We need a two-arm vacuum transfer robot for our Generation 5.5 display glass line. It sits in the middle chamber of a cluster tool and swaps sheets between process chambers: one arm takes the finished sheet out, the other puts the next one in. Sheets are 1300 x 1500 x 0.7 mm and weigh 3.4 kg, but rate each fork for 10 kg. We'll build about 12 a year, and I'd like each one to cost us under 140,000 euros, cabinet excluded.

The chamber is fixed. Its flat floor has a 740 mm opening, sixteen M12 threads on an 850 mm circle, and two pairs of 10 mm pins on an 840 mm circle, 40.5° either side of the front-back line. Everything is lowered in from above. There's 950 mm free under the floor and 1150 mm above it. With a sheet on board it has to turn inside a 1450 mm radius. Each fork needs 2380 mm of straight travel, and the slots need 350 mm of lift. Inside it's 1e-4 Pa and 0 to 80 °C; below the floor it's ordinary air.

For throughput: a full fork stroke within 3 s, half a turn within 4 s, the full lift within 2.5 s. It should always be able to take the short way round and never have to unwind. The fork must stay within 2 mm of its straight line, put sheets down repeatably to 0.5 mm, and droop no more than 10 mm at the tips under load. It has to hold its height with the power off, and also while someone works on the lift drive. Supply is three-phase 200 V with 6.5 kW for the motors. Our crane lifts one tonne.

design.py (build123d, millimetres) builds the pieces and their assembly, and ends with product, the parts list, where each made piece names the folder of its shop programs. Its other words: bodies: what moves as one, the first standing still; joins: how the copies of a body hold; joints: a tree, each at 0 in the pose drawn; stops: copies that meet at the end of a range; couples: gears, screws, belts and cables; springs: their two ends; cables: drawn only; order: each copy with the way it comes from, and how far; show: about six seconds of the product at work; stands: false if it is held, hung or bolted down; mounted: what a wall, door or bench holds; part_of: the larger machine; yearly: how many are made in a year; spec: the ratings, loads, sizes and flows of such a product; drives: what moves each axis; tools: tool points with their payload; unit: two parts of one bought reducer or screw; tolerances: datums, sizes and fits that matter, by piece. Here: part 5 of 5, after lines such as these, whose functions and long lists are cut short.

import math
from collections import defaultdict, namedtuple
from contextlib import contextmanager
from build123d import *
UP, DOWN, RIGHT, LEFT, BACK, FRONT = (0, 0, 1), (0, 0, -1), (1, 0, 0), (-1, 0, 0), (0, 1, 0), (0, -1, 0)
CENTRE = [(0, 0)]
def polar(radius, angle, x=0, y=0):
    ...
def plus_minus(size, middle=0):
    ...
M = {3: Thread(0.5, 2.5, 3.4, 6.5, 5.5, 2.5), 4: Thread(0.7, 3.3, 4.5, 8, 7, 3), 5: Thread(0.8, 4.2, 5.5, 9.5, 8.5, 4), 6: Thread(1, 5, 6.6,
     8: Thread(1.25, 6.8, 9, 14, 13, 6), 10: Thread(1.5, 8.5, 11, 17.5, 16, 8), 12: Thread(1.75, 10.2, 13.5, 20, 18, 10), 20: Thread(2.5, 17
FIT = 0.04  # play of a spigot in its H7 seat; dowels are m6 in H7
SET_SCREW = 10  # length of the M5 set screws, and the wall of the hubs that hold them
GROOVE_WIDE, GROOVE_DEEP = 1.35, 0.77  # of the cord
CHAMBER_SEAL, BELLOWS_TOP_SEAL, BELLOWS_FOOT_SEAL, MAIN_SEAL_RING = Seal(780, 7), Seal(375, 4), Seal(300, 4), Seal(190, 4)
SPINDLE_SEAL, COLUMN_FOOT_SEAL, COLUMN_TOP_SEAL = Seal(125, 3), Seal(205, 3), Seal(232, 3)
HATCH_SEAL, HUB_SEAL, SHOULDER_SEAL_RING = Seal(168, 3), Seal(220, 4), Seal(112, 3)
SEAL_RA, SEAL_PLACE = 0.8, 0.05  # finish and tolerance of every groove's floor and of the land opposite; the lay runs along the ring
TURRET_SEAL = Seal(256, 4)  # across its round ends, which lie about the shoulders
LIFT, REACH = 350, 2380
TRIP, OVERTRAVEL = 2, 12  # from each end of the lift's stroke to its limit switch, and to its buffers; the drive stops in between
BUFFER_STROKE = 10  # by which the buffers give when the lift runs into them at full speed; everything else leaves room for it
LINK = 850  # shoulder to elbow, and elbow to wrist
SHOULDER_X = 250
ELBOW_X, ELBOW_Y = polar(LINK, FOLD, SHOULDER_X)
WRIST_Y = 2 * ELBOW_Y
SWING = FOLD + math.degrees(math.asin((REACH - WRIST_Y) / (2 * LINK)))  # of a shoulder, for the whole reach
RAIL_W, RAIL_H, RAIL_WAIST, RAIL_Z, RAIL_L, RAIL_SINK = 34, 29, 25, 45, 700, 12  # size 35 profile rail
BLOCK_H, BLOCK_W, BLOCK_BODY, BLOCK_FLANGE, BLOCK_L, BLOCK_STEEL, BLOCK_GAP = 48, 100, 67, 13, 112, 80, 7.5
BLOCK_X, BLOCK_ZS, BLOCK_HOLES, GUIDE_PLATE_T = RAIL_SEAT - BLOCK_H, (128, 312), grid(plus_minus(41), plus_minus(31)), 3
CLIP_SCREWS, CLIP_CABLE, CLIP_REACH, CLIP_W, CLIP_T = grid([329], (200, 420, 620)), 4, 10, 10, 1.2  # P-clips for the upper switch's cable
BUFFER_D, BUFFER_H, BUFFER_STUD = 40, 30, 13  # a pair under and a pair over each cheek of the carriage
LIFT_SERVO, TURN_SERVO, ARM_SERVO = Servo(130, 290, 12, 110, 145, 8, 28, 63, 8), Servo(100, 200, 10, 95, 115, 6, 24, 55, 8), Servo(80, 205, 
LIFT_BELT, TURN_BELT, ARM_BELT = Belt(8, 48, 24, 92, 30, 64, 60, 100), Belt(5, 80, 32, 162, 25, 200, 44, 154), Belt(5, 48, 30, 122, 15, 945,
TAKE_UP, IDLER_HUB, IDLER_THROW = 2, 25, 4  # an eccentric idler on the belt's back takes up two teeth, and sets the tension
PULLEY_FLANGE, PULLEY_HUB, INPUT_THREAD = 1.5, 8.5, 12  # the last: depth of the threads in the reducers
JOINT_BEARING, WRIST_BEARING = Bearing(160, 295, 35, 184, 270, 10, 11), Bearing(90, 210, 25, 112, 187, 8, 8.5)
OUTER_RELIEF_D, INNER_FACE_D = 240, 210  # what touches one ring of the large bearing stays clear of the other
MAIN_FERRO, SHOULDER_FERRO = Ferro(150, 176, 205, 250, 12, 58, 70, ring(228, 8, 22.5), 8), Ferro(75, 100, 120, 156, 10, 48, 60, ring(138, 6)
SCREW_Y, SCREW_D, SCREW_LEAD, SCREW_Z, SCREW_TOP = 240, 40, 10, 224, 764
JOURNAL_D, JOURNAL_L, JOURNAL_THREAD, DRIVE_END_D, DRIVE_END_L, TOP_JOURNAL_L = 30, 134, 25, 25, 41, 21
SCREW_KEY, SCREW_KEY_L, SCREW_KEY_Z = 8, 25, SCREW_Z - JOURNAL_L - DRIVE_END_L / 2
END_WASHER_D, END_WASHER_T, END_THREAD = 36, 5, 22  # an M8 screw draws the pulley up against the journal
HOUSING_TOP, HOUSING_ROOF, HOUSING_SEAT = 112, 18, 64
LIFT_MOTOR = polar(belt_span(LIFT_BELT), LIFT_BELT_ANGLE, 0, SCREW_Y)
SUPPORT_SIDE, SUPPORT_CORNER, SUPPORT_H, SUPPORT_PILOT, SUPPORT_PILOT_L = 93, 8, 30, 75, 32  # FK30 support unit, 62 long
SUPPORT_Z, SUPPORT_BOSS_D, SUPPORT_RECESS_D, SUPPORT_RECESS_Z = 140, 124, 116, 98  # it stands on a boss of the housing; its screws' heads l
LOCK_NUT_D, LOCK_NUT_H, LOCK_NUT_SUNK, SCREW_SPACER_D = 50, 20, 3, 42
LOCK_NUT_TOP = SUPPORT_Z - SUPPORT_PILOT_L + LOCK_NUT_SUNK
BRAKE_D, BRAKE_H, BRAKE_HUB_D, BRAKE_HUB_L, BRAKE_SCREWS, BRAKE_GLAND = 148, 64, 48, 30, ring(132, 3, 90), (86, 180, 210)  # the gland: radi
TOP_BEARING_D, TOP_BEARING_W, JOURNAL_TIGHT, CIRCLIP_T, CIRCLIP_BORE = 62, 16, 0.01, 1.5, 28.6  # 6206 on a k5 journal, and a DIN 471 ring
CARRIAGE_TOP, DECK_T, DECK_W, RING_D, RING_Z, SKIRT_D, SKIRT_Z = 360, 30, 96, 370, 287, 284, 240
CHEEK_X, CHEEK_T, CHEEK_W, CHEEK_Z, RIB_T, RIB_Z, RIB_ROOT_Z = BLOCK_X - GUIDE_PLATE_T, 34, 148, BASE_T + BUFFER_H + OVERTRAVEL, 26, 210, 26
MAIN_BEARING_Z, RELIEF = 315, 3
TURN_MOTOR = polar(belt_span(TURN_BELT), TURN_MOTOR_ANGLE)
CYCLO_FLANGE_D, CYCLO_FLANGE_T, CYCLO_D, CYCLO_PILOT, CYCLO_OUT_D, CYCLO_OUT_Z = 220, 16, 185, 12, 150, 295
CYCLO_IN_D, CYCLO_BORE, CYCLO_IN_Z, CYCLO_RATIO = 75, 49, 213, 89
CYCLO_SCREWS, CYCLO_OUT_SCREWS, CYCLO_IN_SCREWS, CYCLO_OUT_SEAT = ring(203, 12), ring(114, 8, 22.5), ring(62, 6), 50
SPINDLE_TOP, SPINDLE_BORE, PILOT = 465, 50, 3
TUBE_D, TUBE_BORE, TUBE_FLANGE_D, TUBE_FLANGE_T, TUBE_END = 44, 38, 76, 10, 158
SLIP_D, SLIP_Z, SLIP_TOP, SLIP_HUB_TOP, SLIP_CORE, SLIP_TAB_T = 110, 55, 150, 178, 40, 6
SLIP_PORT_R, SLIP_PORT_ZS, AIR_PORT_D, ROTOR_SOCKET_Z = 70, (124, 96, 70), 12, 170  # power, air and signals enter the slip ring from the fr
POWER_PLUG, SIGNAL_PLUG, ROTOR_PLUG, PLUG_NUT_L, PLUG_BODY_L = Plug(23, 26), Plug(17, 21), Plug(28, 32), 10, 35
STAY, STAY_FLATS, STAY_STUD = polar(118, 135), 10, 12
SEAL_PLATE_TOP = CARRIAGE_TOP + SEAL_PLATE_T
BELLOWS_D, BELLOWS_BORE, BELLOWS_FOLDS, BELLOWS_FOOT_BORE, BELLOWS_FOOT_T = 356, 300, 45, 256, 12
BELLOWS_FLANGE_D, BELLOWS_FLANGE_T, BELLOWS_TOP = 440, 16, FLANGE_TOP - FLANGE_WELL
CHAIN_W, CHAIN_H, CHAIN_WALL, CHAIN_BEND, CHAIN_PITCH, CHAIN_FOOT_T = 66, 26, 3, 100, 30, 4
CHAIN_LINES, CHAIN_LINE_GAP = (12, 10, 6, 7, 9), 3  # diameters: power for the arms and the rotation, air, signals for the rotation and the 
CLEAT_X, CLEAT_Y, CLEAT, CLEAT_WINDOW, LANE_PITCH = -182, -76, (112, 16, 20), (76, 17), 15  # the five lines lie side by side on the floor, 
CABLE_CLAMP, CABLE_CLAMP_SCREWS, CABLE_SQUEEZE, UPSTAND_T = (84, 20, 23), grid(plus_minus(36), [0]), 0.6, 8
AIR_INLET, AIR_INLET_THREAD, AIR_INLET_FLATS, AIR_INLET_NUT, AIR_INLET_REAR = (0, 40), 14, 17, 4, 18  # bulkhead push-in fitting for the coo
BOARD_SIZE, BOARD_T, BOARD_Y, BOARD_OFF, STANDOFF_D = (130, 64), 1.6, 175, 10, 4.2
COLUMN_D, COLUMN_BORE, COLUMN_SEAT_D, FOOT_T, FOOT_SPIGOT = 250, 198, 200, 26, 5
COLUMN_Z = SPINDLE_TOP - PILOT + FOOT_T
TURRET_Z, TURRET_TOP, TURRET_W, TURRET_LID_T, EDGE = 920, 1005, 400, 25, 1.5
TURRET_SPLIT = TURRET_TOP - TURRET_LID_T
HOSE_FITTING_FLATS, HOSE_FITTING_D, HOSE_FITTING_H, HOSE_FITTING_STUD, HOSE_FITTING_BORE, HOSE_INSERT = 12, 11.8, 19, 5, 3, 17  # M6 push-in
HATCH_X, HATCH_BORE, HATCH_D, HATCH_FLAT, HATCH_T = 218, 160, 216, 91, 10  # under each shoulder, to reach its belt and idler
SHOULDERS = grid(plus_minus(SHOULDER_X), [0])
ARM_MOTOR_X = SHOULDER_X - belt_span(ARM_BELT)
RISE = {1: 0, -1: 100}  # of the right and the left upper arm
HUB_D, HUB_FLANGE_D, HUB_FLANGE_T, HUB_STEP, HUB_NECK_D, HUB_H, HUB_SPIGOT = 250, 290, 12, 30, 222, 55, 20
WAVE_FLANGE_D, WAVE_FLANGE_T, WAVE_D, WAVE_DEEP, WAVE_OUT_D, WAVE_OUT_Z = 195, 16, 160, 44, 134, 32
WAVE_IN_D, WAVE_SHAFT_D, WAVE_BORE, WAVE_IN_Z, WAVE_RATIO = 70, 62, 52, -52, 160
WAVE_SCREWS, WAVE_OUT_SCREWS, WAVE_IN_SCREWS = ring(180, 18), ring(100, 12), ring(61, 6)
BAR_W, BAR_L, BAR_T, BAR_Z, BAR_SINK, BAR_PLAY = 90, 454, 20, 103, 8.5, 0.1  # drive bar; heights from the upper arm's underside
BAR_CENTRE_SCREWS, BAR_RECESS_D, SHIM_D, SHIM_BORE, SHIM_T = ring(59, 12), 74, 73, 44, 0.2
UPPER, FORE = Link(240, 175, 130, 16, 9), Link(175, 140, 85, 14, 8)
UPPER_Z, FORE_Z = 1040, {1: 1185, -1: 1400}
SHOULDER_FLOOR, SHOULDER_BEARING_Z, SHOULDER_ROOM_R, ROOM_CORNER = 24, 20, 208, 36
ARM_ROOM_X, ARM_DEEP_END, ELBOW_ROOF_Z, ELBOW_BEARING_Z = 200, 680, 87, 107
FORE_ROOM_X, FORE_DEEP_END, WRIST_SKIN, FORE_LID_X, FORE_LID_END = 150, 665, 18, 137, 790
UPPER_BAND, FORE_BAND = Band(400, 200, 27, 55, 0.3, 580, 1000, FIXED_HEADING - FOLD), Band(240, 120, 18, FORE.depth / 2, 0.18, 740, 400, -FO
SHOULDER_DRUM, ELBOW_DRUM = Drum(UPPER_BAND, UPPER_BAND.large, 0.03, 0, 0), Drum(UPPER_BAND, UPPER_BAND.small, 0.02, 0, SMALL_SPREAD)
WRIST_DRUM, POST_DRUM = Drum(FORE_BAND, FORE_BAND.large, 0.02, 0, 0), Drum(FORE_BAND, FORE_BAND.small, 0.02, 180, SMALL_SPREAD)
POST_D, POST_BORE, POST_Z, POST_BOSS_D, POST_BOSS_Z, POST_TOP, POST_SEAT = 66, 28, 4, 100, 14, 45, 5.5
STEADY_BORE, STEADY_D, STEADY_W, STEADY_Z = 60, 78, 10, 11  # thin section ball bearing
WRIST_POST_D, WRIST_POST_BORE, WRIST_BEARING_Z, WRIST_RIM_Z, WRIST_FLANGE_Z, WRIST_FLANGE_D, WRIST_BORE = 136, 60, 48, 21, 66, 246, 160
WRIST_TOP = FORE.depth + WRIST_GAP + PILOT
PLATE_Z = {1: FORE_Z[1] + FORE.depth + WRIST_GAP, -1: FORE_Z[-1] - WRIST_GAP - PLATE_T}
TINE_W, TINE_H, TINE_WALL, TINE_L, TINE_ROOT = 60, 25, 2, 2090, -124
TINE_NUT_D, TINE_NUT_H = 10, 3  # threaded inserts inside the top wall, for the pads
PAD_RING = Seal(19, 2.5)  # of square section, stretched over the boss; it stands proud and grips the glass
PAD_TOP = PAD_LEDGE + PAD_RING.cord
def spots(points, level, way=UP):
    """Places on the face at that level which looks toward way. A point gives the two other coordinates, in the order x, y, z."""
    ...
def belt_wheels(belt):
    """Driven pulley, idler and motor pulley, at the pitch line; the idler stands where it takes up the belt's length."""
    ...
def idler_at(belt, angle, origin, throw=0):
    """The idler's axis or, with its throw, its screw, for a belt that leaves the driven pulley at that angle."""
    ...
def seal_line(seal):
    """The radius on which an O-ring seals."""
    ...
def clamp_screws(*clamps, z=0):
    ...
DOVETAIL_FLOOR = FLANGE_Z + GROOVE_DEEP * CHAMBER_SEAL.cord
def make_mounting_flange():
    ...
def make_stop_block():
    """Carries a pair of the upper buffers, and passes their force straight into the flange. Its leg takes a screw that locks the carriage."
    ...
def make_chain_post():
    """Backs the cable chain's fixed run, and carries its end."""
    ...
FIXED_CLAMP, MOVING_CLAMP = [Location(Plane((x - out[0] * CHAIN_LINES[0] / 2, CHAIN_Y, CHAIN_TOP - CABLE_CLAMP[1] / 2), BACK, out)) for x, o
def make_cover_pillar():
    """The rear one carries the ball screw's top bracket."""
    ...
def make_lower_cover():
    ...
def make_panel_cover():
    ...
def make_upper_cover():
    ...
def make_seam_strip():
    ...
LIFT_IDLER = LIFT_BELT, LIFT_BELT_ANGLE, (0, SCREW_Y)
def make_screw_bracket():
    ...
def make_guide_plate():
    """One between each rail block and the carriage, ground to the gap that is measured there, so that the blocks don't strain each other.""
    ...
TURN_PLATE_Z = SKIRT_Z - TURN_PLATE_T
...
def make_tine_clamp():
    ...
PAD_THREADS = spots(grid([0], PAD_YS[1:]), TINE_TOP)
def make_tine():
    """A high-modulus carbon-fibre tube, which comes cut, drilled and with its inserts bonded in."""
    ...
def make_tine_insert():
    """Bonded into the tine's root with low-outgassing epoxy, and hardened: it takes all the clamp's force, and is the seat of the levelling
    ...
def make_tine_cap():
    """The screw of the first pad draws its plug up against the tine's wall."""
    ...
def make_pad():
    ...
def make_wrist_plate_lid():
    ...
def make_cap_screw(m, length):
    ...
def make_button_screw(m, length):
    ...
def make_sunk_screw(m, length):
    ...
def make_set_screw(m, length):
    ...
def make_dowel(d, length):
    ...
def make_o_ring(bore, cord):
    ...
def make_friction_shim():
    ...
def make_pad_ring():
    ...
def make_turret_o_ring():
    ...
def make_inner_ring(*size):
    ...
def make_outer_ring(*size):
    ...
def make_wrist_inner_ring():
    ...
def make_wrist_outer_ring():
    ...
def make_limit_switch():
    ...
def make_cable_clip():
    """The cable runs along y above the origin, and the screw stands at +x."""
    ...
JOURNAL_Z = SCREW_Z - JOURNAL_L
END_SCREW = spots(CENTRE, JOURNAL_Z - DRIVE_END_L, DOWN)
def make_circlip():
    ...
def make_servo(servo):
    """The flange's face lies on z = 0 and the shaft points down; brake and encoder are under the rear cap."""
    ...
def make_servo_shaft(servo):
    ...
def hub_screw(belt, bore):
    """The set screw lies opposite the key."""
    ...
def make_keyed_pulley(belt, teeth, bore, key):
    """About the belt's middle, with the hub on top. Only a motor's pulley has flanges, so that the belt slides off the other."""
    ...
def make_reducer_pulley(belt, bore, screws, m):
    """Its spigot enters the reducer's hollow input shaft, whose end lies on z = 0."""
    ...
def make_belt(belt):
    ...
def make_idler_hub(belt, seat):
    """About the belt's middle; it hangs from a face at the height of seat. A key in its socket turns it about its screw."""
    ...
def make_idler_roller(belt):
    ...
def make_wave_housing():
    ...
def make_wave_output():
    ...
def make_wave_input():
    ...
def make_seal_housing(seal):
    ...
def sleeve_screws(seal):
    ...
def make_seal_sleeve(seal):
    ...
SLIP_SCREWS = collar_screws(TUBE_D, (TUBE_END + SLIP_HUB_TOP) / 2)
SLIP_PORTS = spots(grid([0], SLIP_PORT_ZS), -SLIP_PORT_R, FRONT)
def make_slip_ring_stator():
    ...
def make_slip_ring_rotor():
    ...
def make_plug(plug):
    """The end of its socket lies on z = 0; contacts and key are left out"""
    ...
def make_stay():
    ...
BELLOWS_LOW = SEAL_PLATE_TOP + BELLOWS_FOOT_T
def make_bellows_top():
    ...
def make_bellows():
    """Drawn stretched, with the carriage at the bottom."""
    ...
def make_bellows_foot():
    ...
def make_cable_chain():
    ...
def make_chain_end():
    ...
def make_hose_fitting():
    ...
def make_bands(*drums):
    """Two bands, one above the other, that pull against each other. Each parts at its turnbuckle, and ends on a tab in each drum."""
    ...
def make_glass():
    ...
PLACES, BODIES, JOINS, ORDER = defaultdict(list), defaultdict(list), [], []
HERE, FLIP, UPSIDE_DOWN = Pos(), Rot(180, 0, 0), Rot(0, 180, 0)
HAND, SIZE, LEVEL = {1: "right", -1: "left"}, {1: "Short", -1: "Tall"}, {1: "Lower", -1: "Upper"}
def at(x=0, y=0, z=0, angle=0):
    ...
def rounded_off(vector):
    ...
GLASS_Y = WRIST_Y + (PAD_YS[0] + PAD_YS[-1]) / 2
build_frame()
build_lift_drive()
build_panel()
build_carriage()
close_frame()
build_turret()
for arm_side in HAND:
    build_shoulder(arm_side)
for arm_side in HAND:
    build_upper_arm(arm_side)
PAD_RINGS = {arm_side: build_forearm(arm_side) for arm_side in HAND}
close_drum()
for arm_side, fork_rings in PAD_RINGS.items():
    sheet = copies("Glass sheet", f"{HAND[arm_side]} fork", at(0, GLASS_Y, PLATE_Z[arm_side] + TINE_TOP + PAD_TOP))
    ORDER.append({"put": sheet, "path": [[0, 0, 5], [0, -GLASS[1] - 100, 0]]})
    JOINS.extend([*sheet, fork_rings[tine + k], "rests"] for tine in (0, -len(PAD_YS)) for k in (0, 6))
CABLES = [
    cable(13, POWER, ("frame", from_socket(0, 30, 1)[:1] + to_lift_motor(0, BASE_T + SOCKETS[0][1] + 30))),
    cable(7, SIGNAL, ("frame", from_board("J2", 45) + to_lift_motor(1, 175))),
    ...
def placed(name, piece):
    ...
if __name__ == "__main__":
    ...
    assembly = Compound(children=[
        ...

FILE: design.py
        *placed("Rotation pulley", make_reducer_pulley(TURN_BELT, CYCLO_BORE, CYCLO_IN_SCREWS, 5)),  # Rotation pulley
        *placed("Rotation belt", make_belt(TURN_BELT)),  # Rotation belt
        *placed("Rotation idler hub", make_idler_hub(TURN_BELT, TURN_PLATE_Z)),  # Rotation idler hub
        *placed("Rotation idler roller", make_idler_roller(TURN_BELT)),  # Rotation idler roller
        *placed("Slip ring stay", make_stay()),  # Slip ring stay
        *placed("Slip ring stator", make_slip_ring_stator()),  # Slip ring stator
        *placed("Slip ring rotor", make_slip_ring_rotor()),  # Slip ring rotor
        *placed("Column plug", make_plug(ROTOR_PLUG)),  # Column plug
        *placed("Slip ring plug", make_plug(POWER_PLUG)),  # Slip ring plug
        *placed("Slip ring signal plug", make_plug(SIGNAL_PLUG)),  # Slip ring signal plug
        *placed("Seal plate", make_seal_plate()),  # Seal plate
        *placed("Main seal housing", make_seal_housing(MAIN_FERRO)),  # Main seal housing
        *placed("Main seal sleeve", make_seal_sleeve(MAIN_FERRO)),  # Main seal sleeve
        *placed("Guide plate", make_guide_plate()),  # Guide plate
        *placed("Cover pillar", make_cover_pillar()),  # Cover pillar

        *placed("Chain post", make_chain_post()),  # Chain post
        *placed("Cable chain", make_cable_chain()),  # Cable chain
        *placed("Cable chain end", make_chain_end()),  # Cable chain end
        *placed("Screw bearing inner ring", make_inner_ring(JOURNAL_D, TOP_BEARING_D, TOP_BEARING_W)),  # Screw bearing inner ring
        *placed("Screw bearing outer ring", make_outer_ring(JOURNAL_D, TOP_BEARING_D, TOP_BEARING_W)),  # Screw bearing outer ring
        *placed("Circlip", make_circlip()),  # Circlip
        *placed("Screw bracket", make_screw_bracket()),  # Screw bracket
        *placed("Mounting flange", make_mounting_flange()),  # Mounting flange
        *placed("Stop block", make_stop_block()),  # Stop block
        *placed("Limit switch", make_limit_switch()),  # Limit switch
        *placed("Cable clip", make_cable_clip()),  # Cable clip
        *placed("Bellows top flange", make_bellows_top()),  # Bellows top flange
        *placed("Bellows", make_bellows()),  # Bellows
        *placed("Bellows foot flange", make_bellows_foot()),  # Bellows foot flange
        *placed("Column foot", make_column_foot()),  # Column foot
        *placed("Column", make_column()),  # Column
        *placed("Turret", make_turret()),  # Turret
        *placed("Hose fitting", make_hose_fitting()),  # Hose fitting
        *placed("Arm motor", make_servo(ARM_SERVO)),  # Arm motor
        *placed("Arm motor shaft", make_servo_shaft(ARM_SERVO)),  # Arm motor shaft
        *placed("Arm motor pulley", make_keyed_pulley(ARM_BELT, ARM_BELT.driver, ARM_SERVO.shaft, ARM_SERVO.key)),  # Arm motor pulley
        *placed("Turret O-ring", make_turret_o_ring()),  # Turret O-ring
        *placed("Turret lid", make_turret_lid()),  # Turret lid
        *placed("Arm idler hub", make_idler_hub(ARM_BELT, TURRET_SPLIT)),  # Arm idler hub
        *placed("Arm idler roller", make_idler_roller(ARM_BELT)),  # Arm idler roller
        *placed("Arm reducer housing", make_wave_housing()),  # Arm reducer housing
        *placed("Arm reducer output", make_wave_output()),  # Arm reducer output
        *placed("Arm reducer input", make_wave_input()),  # Arm reducer input
        *placed("Arm pulley", make_reducer_pulley(ARM_BELT, WAVE_BORE, WAVE_IN_SCREWS, 4)),  # Arm pulley
        *placed("Arm belt", make_belt(ARM_BELT)),  # Arm belt
        *placed("Turret hatch", make_turret_hatch()),  # Turret hatch
        *placed("Short output shaft", make_short_output_shaft()),  # Short output shaft
        *placed("Short hub", make_short_hub()),  # Short hub
        *placed("Shoulder seal housing", make_seal_housing(SHOULDER_FERRO)),  # Shoulder seal housing
        *placed("Shoulder seal sleeve", make_seal_sleeve(SHOULDER_FERRO)),  # Shoulder seal sleeve
        *placed("Long output shaft", make_long_output_shaft()),  # Long output shaft
        *placed("Tall hub", make_tall_hub()),  # Tall hub
        *placed("Upper arm", make_upper_arm()),  # Upper arm
        *placed("Shoulder pulley", make_shoulder_pulley()),  # Shoulder pulley
        *placed("Shoulder buffer", make_shoulder_buffer()),  # Shoulder buffer
        *placed("Elbow pulley", make_elbow_pulley()),  # Elbow pulley
        *placed("Upper bands", make_bands(SHOULDER_DRUM, ELBOW_DRUM)),  # Upper bands
        *placed("Shoulder band tab", make_band_tab(SHOULDER_DRUM)),  # Shoulder band tab
        *placed("Elbow band tab", make_band_tab(ELBOW_DRUM)),  # Elbow band tab
        *placed("Elbow cover", make_elbow_cover()),  # Elbow cover
        *placed("Short post", make_short_post()),  # Short post
        *placed("Upper arm lid", make_upper_arm_lid()),  # Upper arm lid
        *placed("Zero block", make_zero_block()),  # Zero block
        *placed("Friction shim", make_friction_shim()),  # Friction shim
        *placed("Drive bar", make_drive_bar()),  # Drive bar
        *placed("Shoulder lid", make_shoulder_lid()),  # Shoulder lid
        *placed("Short spacer", make_short_spacer()),  # Short spacer
        *placed("Tall post", make_tall_post()),  # Tall post
        *placed("Tall spacer", make_tall_spacer()),  # Tall spacer
        *placed("Lower forearm", make_lower_forearm()),  # Lower forearm
        *placed("Wrist post", make_wrist_post()),  # Wrist post
        *placed("Wrist pulley", make_wrist_pulley()),  # Wrist pulley
        *placed("Wrist bearing inner ring", make_wrist_inner_ring()),  # Wrist bearing inner ring
        *placed("Wrist bearing outer ring", make_wrist_outer_ring()),  # Wrist bearing outer ring
        *placed("Lower forearm lid", make_lower_forearm_lid()),  # Lower forearm lid
        *placed("Lower wrist plate", make_lower_wrist_plate()),  # Lower wrist plate
        *placed("Wrist plate lid", make_wrist_plate_lid()),  # Wrist plate lid
        *placed("Tine saddle", make_tine_saddle()),  # Tine saddle
        *placed("Tine", make_tine()),  # Tine
        *placed("Tine insert", make_tine_insert()),  # Tine insert
        *placed("Tine cap", make_tine_cap()),  # Tine cap
        *placed("Pad", make_pad()),  # Pad
        *placed("Pad ring", make_pad_ring()),  # Pad ring
        *placed("Tine clamp", make_tine_clamp()),  # Tine clamp
        *placed("Steady bearing inner ring", make_inner_ring(STEADY_BORE, STEADY_D, STEADY_W)),  # Steady bearing inner ring
        *placed("Steady bearing outer ring", make_outer_ring(STEADY_BORE, STEADY_D, STEADY_W)),  # Steady bearing outer ring
        *placed("Post pulley", make_post_pulley()),  # Post pulley
        *placed("Forearm bands", make_bands(WRIST_DRUM, POST_DRUM)),  # Forearm bands
        *placed("Wrist band tab", make_band_tab(WRIST_DRUM)),  # Wrist band tab
        *placed("Post band tab", make_band_tab(POST_DRUM)),  # Post band tab
        *placed("Elbow lid", make_elbow_lid()),  # Elbow lid
        *placed("Tip cover", make_tip_cover()),  # Tip cover
        *placed("Upper forearm", make_upper_forearm()),  # Upper forearm
        *placed("Upper forearm lid", make_upper_forearm_lid()),  # Upper forearm lid
        *placed("Upper wrist plate", make_upper_wrist_plate()),  # Upper wrist plate
        *placed("Window lid", make_window_lid()),  # Window lid
        *placed("Seam strip", make_seam_strip()),  # Seam strip
        *placed("Lower cover", make_lower_cover()),  # Lower cover
        *placed("Upper cover", make_upper_cover()),  # Upper cover
        *placed("Panel cover", make_panel_cover()),  # Panel cover
        *placed("Glass sheet", make_glass()),  # Glass sheet
        *placed("Screw M3x8", make_cap_screw(3, 8)),  # Screw M3x8
        *placed("Screw M4x8", make_cap_screw(4, 8)),  # Screw M4x8
        *placed("Screw M4x10", make_cap_screw(4, 10)),  # Screw M4x10
        *placed("Screw M4x16", make_cap_screw(4, 16)),  # Screw M4x16
        *placed("Screw M4x20", make_cap_screw(4, 20)),  # Screw M4x20
        *placed("Screw M4x25", make_cap_screw(4, 25)),  # Screw M4x25
        *placed("Screw M5x12", make_cap_screw(5, 12)),  # Screw M5x12
        *placed("Screw M5x30", make_cap_screw(5, 30)),  # Screw M5x30
        *placed("Screw M5x35", make_cap_screw(5, 35)),  # Screw M5x35
        *placed("Screw M5x40", make_cap_screw(5, 40)),  # Screw M5x40
        *placed("Screw M6x16", make_cap_screw(6, 16)),  # Screw M6x16
        *placed("Screw M6x20", make_cap_screw(6, 20)),  # Screw M6x20
        *placed("Screw M6x25", make_cap_screw(6, 25)),  # Screw M6x25
        *placed("Screw M6x40", make_cap_screw(6, 40)),  # Screw M6x40
        *placed("Screw M6x80", make_cap_screw(6, 80)),  # Screw M6x80
        *placed("Screw M8x20", make_cap_screw(8, 20)),  # Screw M8x20
        *placed("Screw M8x25", make_cap_screw(8, 25)),  # Screw M8x25
        *placed("Screw M8x30", make_cap_screw(8, 30)),  # Screw M8x30
        *placed("Screw M8x40", make_cap_screw(8, 40)),  # Screw M8x40
        *placed("Screw M8x50", make_cap_screw(8, 50)),  # Screw M8x50
        *placed("Screw M8x60", make_cap_screw(8, 60)),  # Screw M8x60
        *placed("Screw M10x40", make_cap_screw(10, 40)),  # Screw M10x40
        *placed("Screw M10x45", make_cap_screw(10, 45)),  # Screw M10x45
        *placed("Screw M10x65", make_cap_screw(10, 65)),  # Screw M10x65
        *placed("Screw M10x90", make_cap_screw(10, 90)),  # Screw M10x90
        *placed("Screw M10x180", make_cap_screw(10, 180)),  # Screw M10x180
        *placed("Screw M12x45", make_cap_screw(12, 45)),  # Screw M12x45
        *placed("Screw M20x45", make_cap_screw(20, 45)),  # Screw M20x45
        *placed("Button screw M5x8", make_button_screw(5, 8)),  # Button screw M5x8
        *placed("Sunk screw M4x8", make_sunk_screw(4, 8)),  # Sunk screw M4x8
        *placed("Sunk screw M4x10", make_sunk_screw(4, 10)),  # Sunk screw M4x10
        *placed("Sunk screw M4x16", make_sunk_screw(4, 16)),  # Sunk screw M4x16
        *placed("Sunk screw M6x20", make_sunk_screw(6, 20)),  # Sunk screw M6x20
        *placed("Set screw M5x10", make_set_screw(5, 10)),  # Set screw M5x10
        *placed("Set screw M6x35", make_set_screw(6, 35)),  # Set screw M6x35
        *placed("Set screw M8x12", make_set_screw(8, 12)),  # Set screw M8x12
        *placed("Set screw M8x20", make_set_screw(8, 20)),  # Set screw M8x20
        *placed("Dowel 6x16", make_dowel(6, 16)),  # Dowel 6x16
        *placed("Dowel 8x20", make_dowel(8, 20)),  # Dowel 8x20
        *placed("Dowel 10x30", make_dowel(10, 30)),  # Dowel 10x30
        *placed("Dowel 10x65", make_dowel(10, 65)),  # Dowel 10x65
        *placed("Dowel 20x60", make_dowel(20, 60)),  # Dowel 20x60
        *placed("O-ring 112x3", make_o_ring(112, 3)),  # O-ring 112x3
        *placed("O-ring 125x3", make_o_ring(125, 3)),  # O-ring 125x3
        *placed("O-ring 168x3", make_o_ring(168, 3)),  # O-ring 168x3
        *placed("O-ring 190x4", make_o_ring(190, 4)),  # O-ring 190x4
        *placed("O-ring 205x3", make_o_ring(205, 3)),  # O-ring 205x3
        *placed("O-ring 220x4", make_o_ring(220, 4)),  # O-ring 220x4
        *placed("O-ring 232x3", make_o_ring(232, 3)),  # O-ring 232x3
        *placed("O-ring 300x4", make_o_ring(300, 4)),  # O-ring 300x4
        *placed("O-ring 375x4", make_o_ring(375, 4)),  # O-ring 375x4
        *placed("O-ring 780x7", make_o_ring(780, 7)),  # O-ring 780x7
    ])


def made(material, finish, *names):
    return {name: {"folder": name.lower().replace(" ", "_"), "material": material, "finish": finish} for name in names}


def bought(label, material, finish, grams, **more):
    return {"bought": label, "material": material, "finish": finish, "grams": grams, **more}


def unit(label, material, finish, parts):
    """The parts of one bought unit: name, grams and threads."""
    return {name: bought(label, material, finish, grams, **({"threads": threads[0]} if threads else {})) for name, grams, *threads in parts}


def threads(places, d, depth, male=False, pitch=None):
    return [{"male": male, "d": d, "pitch": pitch or M[d].pitch, "from": rounded_off(p.position), "to": rounded_off((p * Pos(0, 0, -depth)).position)} for p in places]


def servo_unit(kind, servo, rating, brake, grams):
    label = f"AC servo motor 200 V {rating}, 3000 rpm, flange {servo.side}, with 24 V spring-applied brake {brake} N m and absolute encoder"
    return unit(label, "steel", "black paint", [(f"{kind} motor", grams[0])]) | unit(label, "steel", "bright steel", [(f"{kind} motor shaft", grams[1])])


def belt_drive(kind, belt, servo, grams):
    form = f"HTD {belt.pitch}M"
    return {f"{kind} belt": bought(f"timing belt {form}, {belt.width} wide, endless, {belt.teeth * belt.pitch} long, {belt.teeth} teeth", "rubber", "black rubber", grams[0], flexible=True),
            f"{kind} motor pulley": bought(f"timing pulley {form}, {belt.driver} teeth, bore {servo.shaft}, keyway", "steel", "blackened steel", grams[1],
                                           threads=threads(hub_screw(belt, servo.shaft), 5, SET_SCREW)),
            **unit(f"eccentric idler {belt.idler} x {belt.width + 2} with sealed bearings, throw {IDLER_THROW}", "steel", "bright steel",
                   [(f"{kind} idler hub", grams[2]), (f"{kind} idler roller", grams[3])])}


def idler_couple(name, n, belt, drive, pulley):
    """The idler runs on the belt's back."""
    kind, (large, roller, _) = name.split()[-1].capitalize(), belt_wheels(belt)
    return {"follows": f"{name} idler", "drive": drive, "ratio": large[2] / roller[2], "between": [f"{kind} idler roller-{n}", f"{pulley}-{n}"], "belt": f"{kind} belt-{n}", "crossed": True}


def seal_unit(name, ferro, grams):
    return unit(f"hollow-shaft magnetic-fluid rotary feedthrough, bore {ferro.shaft}, fluorinated fluid, with its two ball bearings", "stainless steel 303", "stainless steel",
                [(f"{name} housing", grams[0]), (f"{name} sleeve", grams[1], threads(sleeve_screws(ferro), 5, SET_SCREW))])


def band_pair(name, band, grams, drums, tab_grams):
    label = f"pair of high-yield stainless drive bands, {band.width} x {band.thick}, one ply, pretension {band.pretension} N, with turnbuckles and welded end tabs, for drums {band.large} and {band.small}"
    return {name: bought(label, "stainless spring steel 301", "stainless steel", grams, flexible=True),
            **unit(label, "stainless steel 304", "stainless steel", [(f"{drum} band tab", tab_grams) for drum in drums])}


def plug_nut(plug, places=(HERE,), male=False):
    return threads(places, plug.thread, PLUG_NUT_L, male, 1)


def seat(d, z, x=0, y=0):
    """A bore that locates something, by its diameter, a height on it and its axis."""
    return {"at": rounded_off((x + d / 2, y, z)), "size": "H7", "ra": 1.6}


def spigot(d, z, play=FIT, size="h7", ra=1.6):
    """What enters a bore of that diameter."""
    return {"at": rounded_off(((d - play) / 2, 0, z)), "size": size, "ra": ra}


def rim(drum):
    return {"at": rounded_off((*polar(drum_radius(drum), 45), drum.band.z)), "size": list(plus_minus(drum.tolerance)), "position": 0.05, "ra": 0.8}


def land(o_ring, z, x=0, y=0):
    """The face that an O-ring seals on, by its height and the ring's axis."""
    return {"at": rounded_off((x, y + seal_line(o_ring), z)), "place": SEAL_PLACE, "ra": SEAL_RA}


def groove_floor(o_ring, z, x=0, y=0):
    return land(o_ring, z - GROOVE_DEEP * o_ring.cord, x, y)


def fits(*features):
    return {"general": "ISO 2768-mK", "features": list(features)}


STANDARDS = {"Screw": "ISO4762", "Button screw": "ISO7380", "Sunk screw": "ISO10642", "Set screw": "ISO4026", "Dowel": "ISO2338", "O-ring": "ORING"}
BELLOWS = f"edge-welded vacuum bellows {BELLOWS_BORE} x {BELLOWS_D}, stroke {LIFT + 2 * (OVERTRAVEL + BUFFER_STROKE)}, with flanges"
ARM_TORQUE = 353  # N m, to which the controller holds a shoulder; motor and gearing could give more

product = {
    "name": "Dual-arm vacuum transfer robot for Generation 5.5 glass",
    "yearly": 12,
    "part_of": "vacuum transfer chamber",
    "stands": False,
    "mounted": ["Mounting flange-1"],
    "pieces": {
        **made("aluminium 6061-T6", "aluminium", "Mounting flange", "Seal plate", "Lift housing", "Brake plate", "Screw bracket", "Stop block", "Chain post", "Riser post", "Rotation plate", "Cable tube",
               "Column foot", "Column", "Turret", "Turret lid", "Turret hatch", "Short hub", "Tall hub", "Drive bar", "Shoulder pulley", "Upper arm",
               "Elbow cover", "Zero block", "Elbow pulley", "Short spacer", "Tall spacer", "Post pulley", "Lower forearm",
               "Upper forearm", "Wrist post", "Wrist pulley", "Lower wrist plate", "Upper wrist plate", "Tine saddle", "Tine cap"),
        **made("aluminium 5052-H32", "aluminium", "Shoulder lid", "Upper arm lid", "Elbow lid", "Lower forearm lid", "Upper forearm lid", "Window lid", "Tip cover", "Wrist plate lid", "Belt guard"),
        **made("aluminium 6061-T6", "black anodised aluminium", "Tine clamp"),
        **made("aluminium A356", "aluminium", "Carriage"),
        **made("mild steel S235", "nickel", "Bottom plate", "Rail pillar", "Cover pillar"),
        **made("mild steel S235", "ground steel", "Fitting ring", "Guide plate"),
        **made("stainless steel 304", "stainless steel", "Spindle", "Short output shaft", "Long output shaft", "Short post", "Tall post", "Screw spacer",
               "Lower cover", "Panel cover", "Upper cover", "Seam strip", "Connector panel"),
        **made("stainless steel 420", "stainless steel", "Tine insert"),  # it grows with heat half as much as aluminium, which spares its bond to the carbon fibre
        **made("PA12", "grey plastic", "Cable clamp"),
        **made("PEEK", "#a9a79c plastic", "Pad", "Shoulder buffer"),
        **made("FR4", "green", "Junction board"),
        **{name: {"bought": f"{STANDARDS[kind]} {size}", **({"material": "rubber FKM", "finish": "black rubber"} if kind == "O-ring" else {"finish": "stainless steel"})}
           for name in PLACES for kind, _, size in [name.rpartition(" ")] if kind in STANDARDS and "x" in size},
        # Standoffs and clinch nuts are the hardened stainless kind that is sold for stainless sheet
        "Standoff": {"bought": f"STANDOFF M3x{BOARD_OFF}", "material": "stainless steel 420", "finish": "stainless steel"},
        "Clinch nut": {"bought": "CLINCH M4", "material": "stainless steel 420", "finish": "stainless steel"},
        "Tine": bought(f"carbon-fibre tube {TINE_W} x {TINE_H} x {TINE_WALL} for robot hands, pitch fibre, 240 GPa, {TINE_L} long, with M4 inserts", "carbon fibre", "#262626 plastic", 1150,
                       threads=threads(PAD_THREADS, 4, TINE_WALL + TINE_NUT_H)),
        "Pad ring": bought(f"square-section ring {PAD_RING.bore} x {PAD_RING.cord}", "rubber FKM", "#a9a79c rubber", 0.8),
        "Friction shim": bought(f"diamond-coated friction shim {SHIM_BORE} x {SHIM_D} x {SHIM_T}, 12 holes, friction 0.5 or more", "spring steel", "nickel", 3),
        "Cable clip": bought(f"nylon P-clip {CLIP_CABLE} mm, {CLIP_W} wide, M4, black", "PA6", "black plastic", 0.55, flexible=True),
        "Cable cleat": bought(f"cable cleat, opening {CLEAT_WINDOW[0]} x {CLEAT_WINDOW[1]}", "PA6", "black plastic", 15),
        "Turret O-ring": bought("O-ring 574 x 4, laid as an oval", "rubber FKM", "black rubber", 42),
        "Rail": bought(f"profile rail 35, {RAIL_L} long", "bearing steel", "ground steel", 4400),
        "Rail block": bought("flanged ball carriage for profile rail 35, 49.5 kN", "bearing steel", "ground steel", 1560),
        "Limit switch": bought("inductive limit switch 24 V 100 mA, range 8 mm, senses steel only, normally closed", "PBT-GF30", "yellow plastic", 50),
        "Lift buffer": bought(f"urethane buffer {BUFFER_D} x {BUFFER_H}, stud M8", "TPU", "black rubber", 65, threads=threads([HERE], 8, BUFFER_STUD, male=True)),
        **unit(f"ball screw and nut {SCREW_D} x {SCREW_LEAD}, thread {SCREW_TOP - SCREW_Z} long, 52.9 kN", "bearing steel", "bright steel",
               [("Ball screw", 6020, threads([at(z=JOURNAL_Z + JOURNAL_THREAD)], JOURNAL_D, JOURNAL_THREAD, True, 1.5) + threads(END_SCREW, 8, END_THREAD)), ("Ball nut", 1470)]),
        **unit("ball screw support FK30 with paired angular contact bearings", "steel", "blackened steel", [("Screw support", 2000), ("Support sleeve", 330)]),
        **unit(f"spring-applied brake 32 N m, 24 V 40 W, bore {JOURNAL_D} with keyway", "steel", "blackened steel", [("Screw brake", 5000), ("Screw brake hub", 260)]),
        "End washer": bought(f"shaft end washer {END_WASHER_D} x {END_WASHER_T} for M8", "steel", "blackened steel", 37),
        "Lock nut": bought("precision lock nut M30 x 1.5", "steel", "blackened steel", 180, threads=threads([at(z=LOCK_NUT_TOP)], JOURNAL_D, LOCK_NUT_H, pitch=1.5)),
        **unit("deep groove ball bearing 6206", "bearing steel", "ground steel", [("Screw bearing inner ring", 80), ("Screw bearing outer ring", 120)]),
        "Screw key": bought(f"parallel key DIN 6885 A 8 x 7 x {SCREW_KEY_L}", "steel C45", "bright steel", 10),
        "Circlip": bought("circlip DIN 471 30 x 1.5", "spring steel", "blackened steel", 3, flexible=True),
        **servo_unit("Lift", LIFT_SERVO, "3 kW 9.8 N m", 20, (13400, 600)),
        **servo_unit("Rotation", TURN_SERVO, "1.5 kW 4.9 N m", 7.8, (5600, 390)),
        **servo_unit("Arm", ARM_SERVO, "1 kW 3.18 N m", 3.2, (4000, 180)),
        **belt_drive("Lift", LIFT_BELT, LIFT_SERVO, (128, 580, 160, 580)),
        **belt_drive("Rotation", TURN_BELT, TURN_SERVO, (71, 380, 115, 215)),
        **belt_drive("Arm", ARM_BELT, ARM_SERVO, (32, 270, 150, 135)),
        "Screw pulley": bought(f"timing pulley HTD 8M, {LIFT_BELT.driven} teeth, bore {DRIVE_END_D}, keyway", "steel", "blackened steel", 2750,
                               threads=threads(hub_screw(LIFT_BELT, DRIVE_END_D), 5, SET_SCREW)),
        "Rotation pulley": bought(f"timing pulley HTD 5M, {TURN_BELT.driven} teeth, for a hollow input shaft", "aluminium 6061", "aluminium", 720),
        "Arm pulley": bought(f"timing pulley HTD 5M, {ARM_BELT.driven} teeth, for a hollow input shaft", "aluminium 6061", "aluminium", 96),
        **unit(f"cycloidal reducer, hollow unit, {CYCLO_RATIO} to 1, 490 N m, bore {CYCLO_BORE}", "alloy steel", "grey steel",
               [("Rotation reducer case", 5300), ("Rotation reducer carrier", 5800), ("Rotation reducer input", 1400, threads(spots(CYCLO_IN_SCREWS, CYCLO_IN_Z, DOWN), 5, INPUT_THREAD))]),
        **unit(f"sealed strain wave gearbox with hollow input, size 45, ratio {WAVE_RATIO}, rated 402 N m", "alloy steel", "grey steel",
               [("Arm reducer housing", 6800), ("Arm reducer output", 2000, threads(spots(WAVE_OUT_SCREWS, WAVE_OUT_Z), 8, INPUT_THREAD)),
                ("Arm reducer input", 860, threads(spots(WAVE_IN_SCREWS, WAVE_IN_Z, DOWN), 4, INPUT_THREAD))]),
        **unit("bolted crossed roller bearing 160 x 295 x 35, static 173 kN, vacuum grease", "bearing steel", "ground steel", [("Joint bearing inner ring", 4854), ("Joint bearing outer ring", 6546)]),
        **unit("bolted crossed roller bearing 90 x 210 x 25, static 76.8 kN, vacuum grease", "bearing steel", "ground steel", [("Wrist bearing inner ring", 1950), ("Wrist bearing outer ring", 2950)]),
        **unit("thin section bearing 60 x 78 x 10, radial, 11.4 kN, vacuum grease", "bearing steel", "ground steel", [("Steady bearing inner ring", 50), ("Steady bearing outer ring", 55)]),
        **seal_unit("Main seal", MAIN_FERRO, (6200, 3200)),
        **seal_unit("Shoulder seal", SHOULDER_FERRO, (2100, 1450)),
        **unit(BELLOWS, "stainless steel 316", "stainless steel", [("Bellows top flange", 10000), ("Bellows foot flange", 4450)]),
        "Bellows": bought(BELLOWS, "stainless steel 316", "stainless steel", 4200, flexible=True),
        **unit("slip ring, 12 circuits of 250 V 20 A, 12 signal circuits and an air passage, with keyed sockets", "aluminium 6061", "black anodised aluminium",
               [("Slip ring stator", 1900, plug_nut(POWER_PLUG, SLIP_PORTS[:1], True) + plug_nut(SIGNAL_PLUG, SLIP_PORTS[2:], True)),
                ("Slip ring rotor", 600, threads(SLIP_SCREWS, 5, SET_SCREW) + plug_nut(ROTOR_PLUG, [at(z=ROTOR_SOCKET_Z)], True))]),
        "Slip ring plug": bought(f"keyed screened circular plug M{POWER_PLUG.thread}, 12 contacts of 250 V 20 A", "brass", "nickel", 90, threads=plug_nut(POWER_PLUG)),
        "Slip ring signal plug": bought(f"keyed screened circular plug M{SIGNAL_PLUG.thread}, 12 contacts of 60 V 3 A", "brass", "nickel", 55, threads=plug_nut(SIGNAL_PLUG)),
        "Column plug": bought(f"keyed screened circular hybrid plug M{ROTOR_PLUG.thread}, 12 contacts of 250 V 20 A, 12 for signals and one for air", "brass", "nickel", 140, threads=plug_nut(ROTOR_PLUG)),
        "Air fitting": bought(f"bulkhead push-in fitting for {CHAIN_LINES[2]} mm hose, M{AIR_INLET_THREAD} x 1", "brass", "nickel", 30, threads=threads([HERE], AIR_INLET_THREAD, AIR_INLET_REAR, True, 1)),
        "Hose fitting": bought(f"push-in pneumatic fitting M6, {CHAIN_LINES[2]} mm tube, straight, 10 bar", "brass", "nickel", 11, threads=threads([HERE], 6, HOSE_FITTING_STUD, True)),
        "Air fitting nut": bought(f"thin nut M{AIR_INLET_THREAD} x 1", "brass", "nickel", 3, threads=threads([at(z=AIR_INLET_NUT)], AIR_INLET_THREAD, AIR_INLET_NUT, pitch=1)),
        "Slip ring stay": bought(f"hexagon standoff M6 x {TURN_PLATE_Z - SLIP_TOP}, male and female", "steel", "zinc steel", 48,
                                 threads=threads([at(z=TURN_PLATE_Z + STAY_STUD)], 6, STAY_STUD, male=True) + threads(spots(CENTRE, SLIP_TOP, DOWN), 6, 12)),
        **unit(f"cable chain {CHAIN_W} x {CHAIN_H}, bend {CHAIN_BEND}, with end brackets and strain relief plates", "PA6-GF30", "black plastic",
               [("Cable chain", 450, threads(clamp_screws(FIXED_CLAMP), 5, UPSTAND_T)), ("Cable chain end", 40, threads(clamp_screws(MOVING_CLAMP), 5, UPSTAND_T))]),
        "Power socket": bought("rectangular panel connector 16B, keyed, 6 contacts of 40 A and 24 of 16 A with earth, 400 V", "aluminium A380", "grey paint", 330),
        "Signal socket": bought("rectangular panel connector 16B, keyed, 40 contacts of 10 A, 250 V", "aluminium A380", "grey paint", 300),
        "Earth lug": bought("ring terminal M5, 6 mm2", "copper", "tin", 3),
        **band_pair("Upper bands", UPPER_BAND, 580, ("Shoulder", "Elbow"), 35),
        **band_pair("Forearm bands", FORE_BAND, 295, ("Wrist", "Post"), 19),
        "Glass sheet": bought("display glass 1300 x 1500 x 0.7", "glass", "clear", 3400, prop=True),
    },
    "bodies": dict(BODIES),
    "joins": JOINS,
    "joints": [
        {"name": "lift", "type": "slide", "on": "frame", "moves": "carriage", "at": [0, 0, CARRIAGE_TOP], "axis": UP, "range": [-OVERTRAVEL, LIFT + OVERTRAVEL]},
        {"name": "rotation", "type": "hinge", "on": "carriage", "moves": "turret", "at": [0, 0, MAIN_BEARING_Z], "axis": UP},
        *[{"name": f"{hand} {name}", "type": "hinge", "on": on, "moves": f"{hand} {moves}", "at": point, "axis": [0, 0, -side], "range": sorted((0, share * SWING))}
          for side, hand in HAND.items() for name, on, moves, point, share in (
              ("shoulder", "turret", "upper arm", [side * SHOULDER_X, 0, UPPER_Z + RISE[side] + SHOULDER_BEARING_Z], 1),
              ("elbow", f"{hand} upper arm", "forearm", [side * ELBOW_X, ELBOW_Y, UPPER_Z + RISE[side] + ELBOW_BEARING_Z], -2),
              ("wrist", f"{hand} forearm", "fork", [side * SHOULDER_X, WRIST_Y, FORE_Z[side] + FORE.depth / 2], 1))],
        *[{"name": name, "type": "hinge", "on": on, "moves": name, "at": point, "axis": UP} for name, on, point in (
            ("ball screw", "frame", [0, SCREW_Y, SCREW_Z]), ("lift rotor", "frame", [*LIFT_MOTOR, HOUSING_TOP]),
            ("rotation input", "carriage", [0, 0, SKIRT_Z]), ("rotation rotor", "carriage", [*TURN_MOTOR, SKIRT_Z]),
            *[(f"{hand} {name}", "turret", [side * x, 0, TURRET_Z]) for side, hand in HAND.items() for name, x in (("reducer input", SHOULDER_X), ("arm rotor", ARM_MOTOR_X))],
            ("lift idler", "frame", [*idler_at(*LIFT_IDLER), LIFT_BELT.z]), ("rotation idler", "carriage", [*idler_at(*TURN_IDLER), TURN_BELT.z]),
            *[(f"{hand} arm idler", "turret", [*idler_at(*ARM_IDLERS[side]), ARM_BELT.z]) for side, hand in HAND.items()])],
    ],
    "stops": [{"joint": "lift", "at": -OVERTRAVEL, "between": ["Carriage-1", "Lift buffer-1"]},
              {"joint": "lift", "at": LIFT + OVERTRAVEL, "between": ["Carriage-1", "Lift buffer-5"]}],
    "couples": [
        {"follows": "ball screw", "drive": "lift", "ratio": -360 / SCREW_LEAD, "between": ["Ball screw-1", "Ball nut-1"], "unit": True},
        {"follows": "lift rotor", "drive": "ball screw", "ratio": LIFT_BELT.driven / LIFT_BELT.driver, "between": ["Lift motor pulley-1", "Screw pulley-1"], "belt": "Lift belt-1"},
        {"follows": "rotation input", "drive": "rotation", "ratio": CYCLO_RATIO, "between": ["Rotation reducer input-1", "Rotation reducer carrier-1"], "unit": True},
        {"follows": "rotation rotor", "drive": "rotation input", "ratio": TURN_BELT.driven / TURN_BELT.driver, "between": ["Rotation motor pulley-1", "Rotation pulley-1"], "belt": "Rotation belt-1"},
        idler_couple("lift", 1, LIFT_BELT, "ball screw", "Screw pulley"),
        idler_couple("rotation", 1, TURN_BELT, "rotation input", "Rotation pulley"),
        *[couple for n, (side, hand) in enumerate(HAND.items(), 1) for couple in (
            {"follows": f"{hand} reducer input", "drive": f"{hand} shoulder", "ratio": side * WAVE_RATIO, "between": [f"Arm reducer input-{n}", f"Arm reducer output-{n}"], "unit": True},
            {"follows": f"{hand} arm rotor", "drive": f"{hand} reducer input", "ratio": ARM_BELT.driven / ARM_BELT.driver, "between": [f"Arm motor pulley-{n}", f"Arm pulley-{n}"], "belt": f"Arm belt-{n}"},
            idler_couple(f"{hand} arm", n, ARM_BELT, f"{hand} reducer input", "Arm pulley"),
            {"follows": f"{hand} elbow", "drive": f"{hand} shoulder", "ratio": -2, "between": [f"Elbow pulley-{n}", f"Shoulder pulley-{n}"], "belt": f"Upper bands-{n}", "crossed": True},
            {"follows": f"{hand} wrist", "drive": f"{hand} elbow", "ratio": -0.5, "between": [f"Wrist pulley-{n}", f"Post pulley-{n}"], "belt": f"Forearm bands-{n}", "crossed": True})],
    ],
    "drives": [
        {"joint": "lift", "by": ["Lift motor-1", "Lift motor shaft-1"], "rated": 10000, "peak": 25000, "speed": 250, "brake": True},  # 2:1 belt, lead of 10
        {"joint": "rotation", "by": ["Rotation motor-1", "Rotation motor shaft-1"], "rated": 490, "peak": 1200, "speed": 80, "brake": True},  # 2.5:1 belt, 89:1 reducer
        *[{"joint": f"{hand} shoulder", "by": [f"Arm motor-{n}", f"Arm motor shaft-{n}"], "rated": ARM_TORQUE, "peak": 755, "speed": 55, "brake": True}  # 1.6:1 belt, 160:1 reducer
          for n, hand in enumerate(HAND.values(), 1)],
    ],
    "tools": [{"on": f"Glass sheet-{n}", "at": [0, GLASS_Y, PLATE_Z[side] + TINE_TOP + PAD_TOP], "payload_kg": 10} for n, side in enumerate(HAND, 1)],
    "springs": [{"copy": "Bellows-1", "from": ["frame", [0, 0, BELLOWS_TOP]], "to": ["carriage", [0, 0, BELLOWS_LOW]]}],

    # The controller is a cabinet of its own on three-phase 200 V, 35 A. Its two-channel stop circuit takes the torque off all four drives and drops the brakes.
    # The cabinet also holds the breaker and each motor's overload protection. Every power cable has an earth core.
    # Power socket: four servo drives, 200 V; four outputs of 24 V 1 A for the motors' brakes and one of 24 V 2 A for the screw's; earth to the lug on the bottom plate.
    #   lift motor, 18 A (56 A peak), and its brake: 13 mm cable, 4 x 2.5 + 2 x 1 mm2
    #   screw brake, 1.7 A: 5 mm cable, 2 x 0.75 mm2. It drops with the motor's brake, and when the lift drive finds its holding torque gone, as with a broken belt
    #   rotation motor, 9.3 A (28 A peak), and its brake: 10 mm cable, 4 x 1.5 + 2 x 0.75 mm2, through the chain
    #   arm motors, 5.7 A (17 A peak) each, and their brakes: 12 mm cable through the chain to the slip ring, then an 8 mm cable each up the column
    # Signal socket: 24 V 0.7 A, four serial encoder lines and two inputs; 9 mm cable to J1 of the junction board, which makes 5 V 1 A for the encoders.
    #   J2 lift encoder; J3 rotation encoder, through the chain; J4 both arm encoders, through chain and slip ring; J5 and J6 lower and upper limit switch
    #   a 3.6 V lithium cell on the board keeps the encoders' turn counts
    # Screens: every motor and encoder cable has a braid. A motor cable's ends on its plugs' shells and its earth core, which has a ring of its own in the slip ring.
    #   An encoder cable's ends on the motor's plug and on the last pin of J2, J3 or J4; the arm encoders' cross the slip ring on the four signal rings that their eight wires leave free.
    #   The board's frame plane joins these pins to the controller's screen on J1 and, through its six standoffs, to the panel and the earth lug.
    # Zeroing: the controller keeps each motor's angle at its axis's zero mark. After a flat cell or a pulled plug only whole turns are lost, and the chamber stays shut:
    #   the lift finds its lower limit switch, each shoulder its buffer at low torque, and the rotation is pinned from the air side. After work on a belt or band, its joint is pinned.
    # Air fitting: dry air, 100 l/min, cools the arm drives. A 6 mm hose runs through chain, slip ring and column to a fitting in the turret's floor; the air leaves by the cable tube.
    # All lines in the chain are of continuous-flex grade.
    "cables": CABLES,
    "order": ORDER,
    "show": [
        {"move": {"right shoulder": SWING}, "seconds": 1.2},
        {"move": {"lift": 60}, "seconds": 0.4},
        {"move": {"right shoulder": 0}, "seconds": 1.2},
        {"move": {"rotation": 90, "lift": LIFT}, "seconds": 1.4},
        {"move": {"left shoulder": SWING}, "seconds": 1.2},
        {"move": {"lift": LIFT - 60}, "seconds": 0.4},
        {"move": {"left shoulder": 0}, "seconds": 1.2},
    ],
    "tolerances": {
        "Mounting flange": fits(land(CHAMBER_SEAL, DOVETAIL_FLOOR), groove_floor(BELLOWS_TOP_SEAL, BELLOWS_TOP)),
        "Screw spacer": fits(seat(JOURNAL_D + FIT / 2, SCREW_Z - BRAKE_HUB_L - 5)),
        "Lift housing": fits(seat(SUPPORT_PILOT, SUPPORT_Z - 5, 0, SCREW_Y), seat(LIFT_SERVO.pilot, HOUSING_TOP - 2, *LIFT_MOTOR)),
        "Screw bracket": fits(seat(TOP_BEARING_D + FIT / 2, SCREW_TOP + 8, 0, SCREW_Y)),
        "Carriage": fits(seat(JOINT_BEARING.d, MAIN_BEARING_Z + 2), seat(CYCLO_FLANGE_D, SKIRT_Z + 2),
                         *[{"at": [side * x, y, BLOCK_ZS[0]], "place": 0.05, "ra": 1.6} for side in (1, -1) for x, y in ((CHEEK_X, 0), (BLOCK_X + BLOCK_FLANGE / 2, BLOCK_W / 2))]),
        "Rotation plate": fits(seat(CYCLO_D, SKIRT_Z - 5), seat(TURN_SERVO.pilot, SKIRT_Z - 2, *TURN_MOTOR)),
        "Spindle": fits(spigot(JOINT_BEARING.bore, MAIN_BEARING_Z + 15), spigot(MAIN_FERRO.shaft, SEAL_PLATE_TOP, ra=0.8), seat(CYCLO_OUT_D, CYCLO_OUT_Z), seat(TUBE_FLANGE_D, CYCLO_OUT_Z + 6),
                        groove_floor(SPINDLE_SEAL, SPINDLE_TOP)),
        "Cable tube": fits(spigot(TUBE_FLANGE_D, CYCLO_OUT_Z + 6), spigot(TUBE_D, TUBE_END + 5)),
        "Seal plate": fits(spigot(JOINT_BEARING.d, CARRIAGE_TOP - 2), seat(MAIN_FERRO.pilot, SEAL_PLATE_TOP - 5),
                           groove_floor(MAIN_SEAL_RING, SEAL_PLATE_TOP), groove_floor(BELLOWS_FOOT_SEAL, SEAL_PLATE_TOP)),
        "Column foot": fits(seat(MAIN_FERRO.shaft, SPINDLE_TOP - 1), spigot(COLUMN_SEAT_D, COLUMN_Z + 2), land(SPINDLE_SEAL, SPINDLE_TOP), groove_floor(COLUMN_FOOT_SEAL, COLUMN_Z)),
        "Column": fits(seat(COLUMN_SEAT_D, COLUMN_Z + 2), spigot(COLUMN_D, COLUMN_TOP - 2), land(COLUMN_FOOT_SEAL, COLUMN_Z), groove_floor(COLUMN_TOP_SEAL, COLUMN_TOP)),
        "Turret": fits(seat(COLUMN_D, TURRET_Z + 2), *[seat(ARM_SERVO.pilot, TURRET_Z + 2, *motor) for motor in ARM_MOTORS],
                       land(COLUMN_TOP_SEAL, COLUMN_TOP), land(HATCH_SEAL, TURRET_Z, HATCH_X), groove_floor(TURRET_SEAL, TURRET_SPLIT)),  # both hatches seal on one face
        "Turret hatch": fits(groove_floor(HATCH_SEAL, 0)),
        "Turret lid": fits(*[seat(WAVE_D, TURRET_TOP - 5, *shoulder) for shoulder in SHOULDERS],
                           land(TURRET_SEAL, TURRET_SPLIT), *[groove_floor(HUB_SEAL, TURRET_TOP, *shoulder) for shoulder in SHOULDERS]),
        **{f"{size} hub": fits(spigot(JOINT_BEARING.bore, HUB_H + RISE[side] + 10), seat(SHOULDER_FERRO.pilot, HUB_H + RISE[side] + 15), seat(WAVE_FLANGE_D + FIT, 8),
                               land(HUB_SEAL, 0), groove_floor(SHOULDER_SEAL_RING, HUB_H + HUB_SPIGOT + RISE[side])) for side, size in SIZE.items()},
        **{f"{size} output shaft": fits(spigot(SHOULDER_FERRO.shaft, shaft_top(RISE[side]) - 30, ra=0.8), seat(WAVE_OUT_D + FIT, WAVE_OUT_Z - 1)) for side, size in ((1, "Short"), (-1, "Long"))},
        "Drive bar": fits(seat(SHOULDER_FERRO.shaft, BAR_Z + 2)),
        "Upper arm": fits(seat(JOINT_BEARING.d, SHOULDER_BEARING_Z + 2), seat(JOINT_BEARING.d, ELBOW_BEARING_Z + 2, LINK)),
        "Shoulder pulley": fits(spigot(JOINT_BEARING.bore, FIXED_Z - 1), rim(SHOULDER_DRUM)),
        "Elbow pulley": fits(spigot(JOINT_BEARING.bore, ELBOW_BEARING_Z + 2), rim(ELBOW_DRUM)),
        "Elbow cover": fits(seat(POST_D, POST_Z + 5, LINK)),
        **{f"{size} spacer": fits(spigot(JOINT_BEARING.bore, SPACER_Z - 2), spigot(INNER_FACE_D, fore_rise(side) + 1)) for side, size in SIZE.items()},
        **{f"{size} post": fits(spigot(POST_D, POST_Z + 5), spigot(STEADY_BORE, fore_rise(side) + STEADY_Z + 5, FIT / 2, "h6", 0.8)) for side, size in SIZE.items()},
        "Post pulley": fits(seat(STEADY_BORE, POST_TOP - 5), rim(POST_DRUM)),
        **{f"{level} forearm": fits(seat(INNER_FACE_D, 2), seat(STEADY_D + FIT / 2, STEADY_Z + 5), seat(WRIST_POST_D, from_closed(side, WRIST_SKIN - 2), LINK)) for side, level in LEVEL.items()},
        "Wrist post": fits(spigot(WRIST_POST_D, WRIST_SKIN - 1), spigot(WRIST_BEARING.bore, WRIST_BEARING_Z + 2)),
        "Wrist pulley": fits(seat(WRIST_BEARING.d, WRIST_SEAT - 5), spigot(WRIST_FLANGE_D, WRIST_TOP - 2), rim(WRIST_DRUM)),
        **{f"{level} wrist plate": fits(seat(WRIST_FLANGE_D, 2)) for level in LEVEL.values()},
        "together": [["Turret", "Turret lid"], ["Rail pillar", "Bottom plate"], ["Spindle", "Column foot"]],
    },
    "spec": {
        "grams": 840000,
        "volts": 200,
        "watts": 6500,
        "mates": [["Mounting flange-1", "PCD 850"]],
    },
}
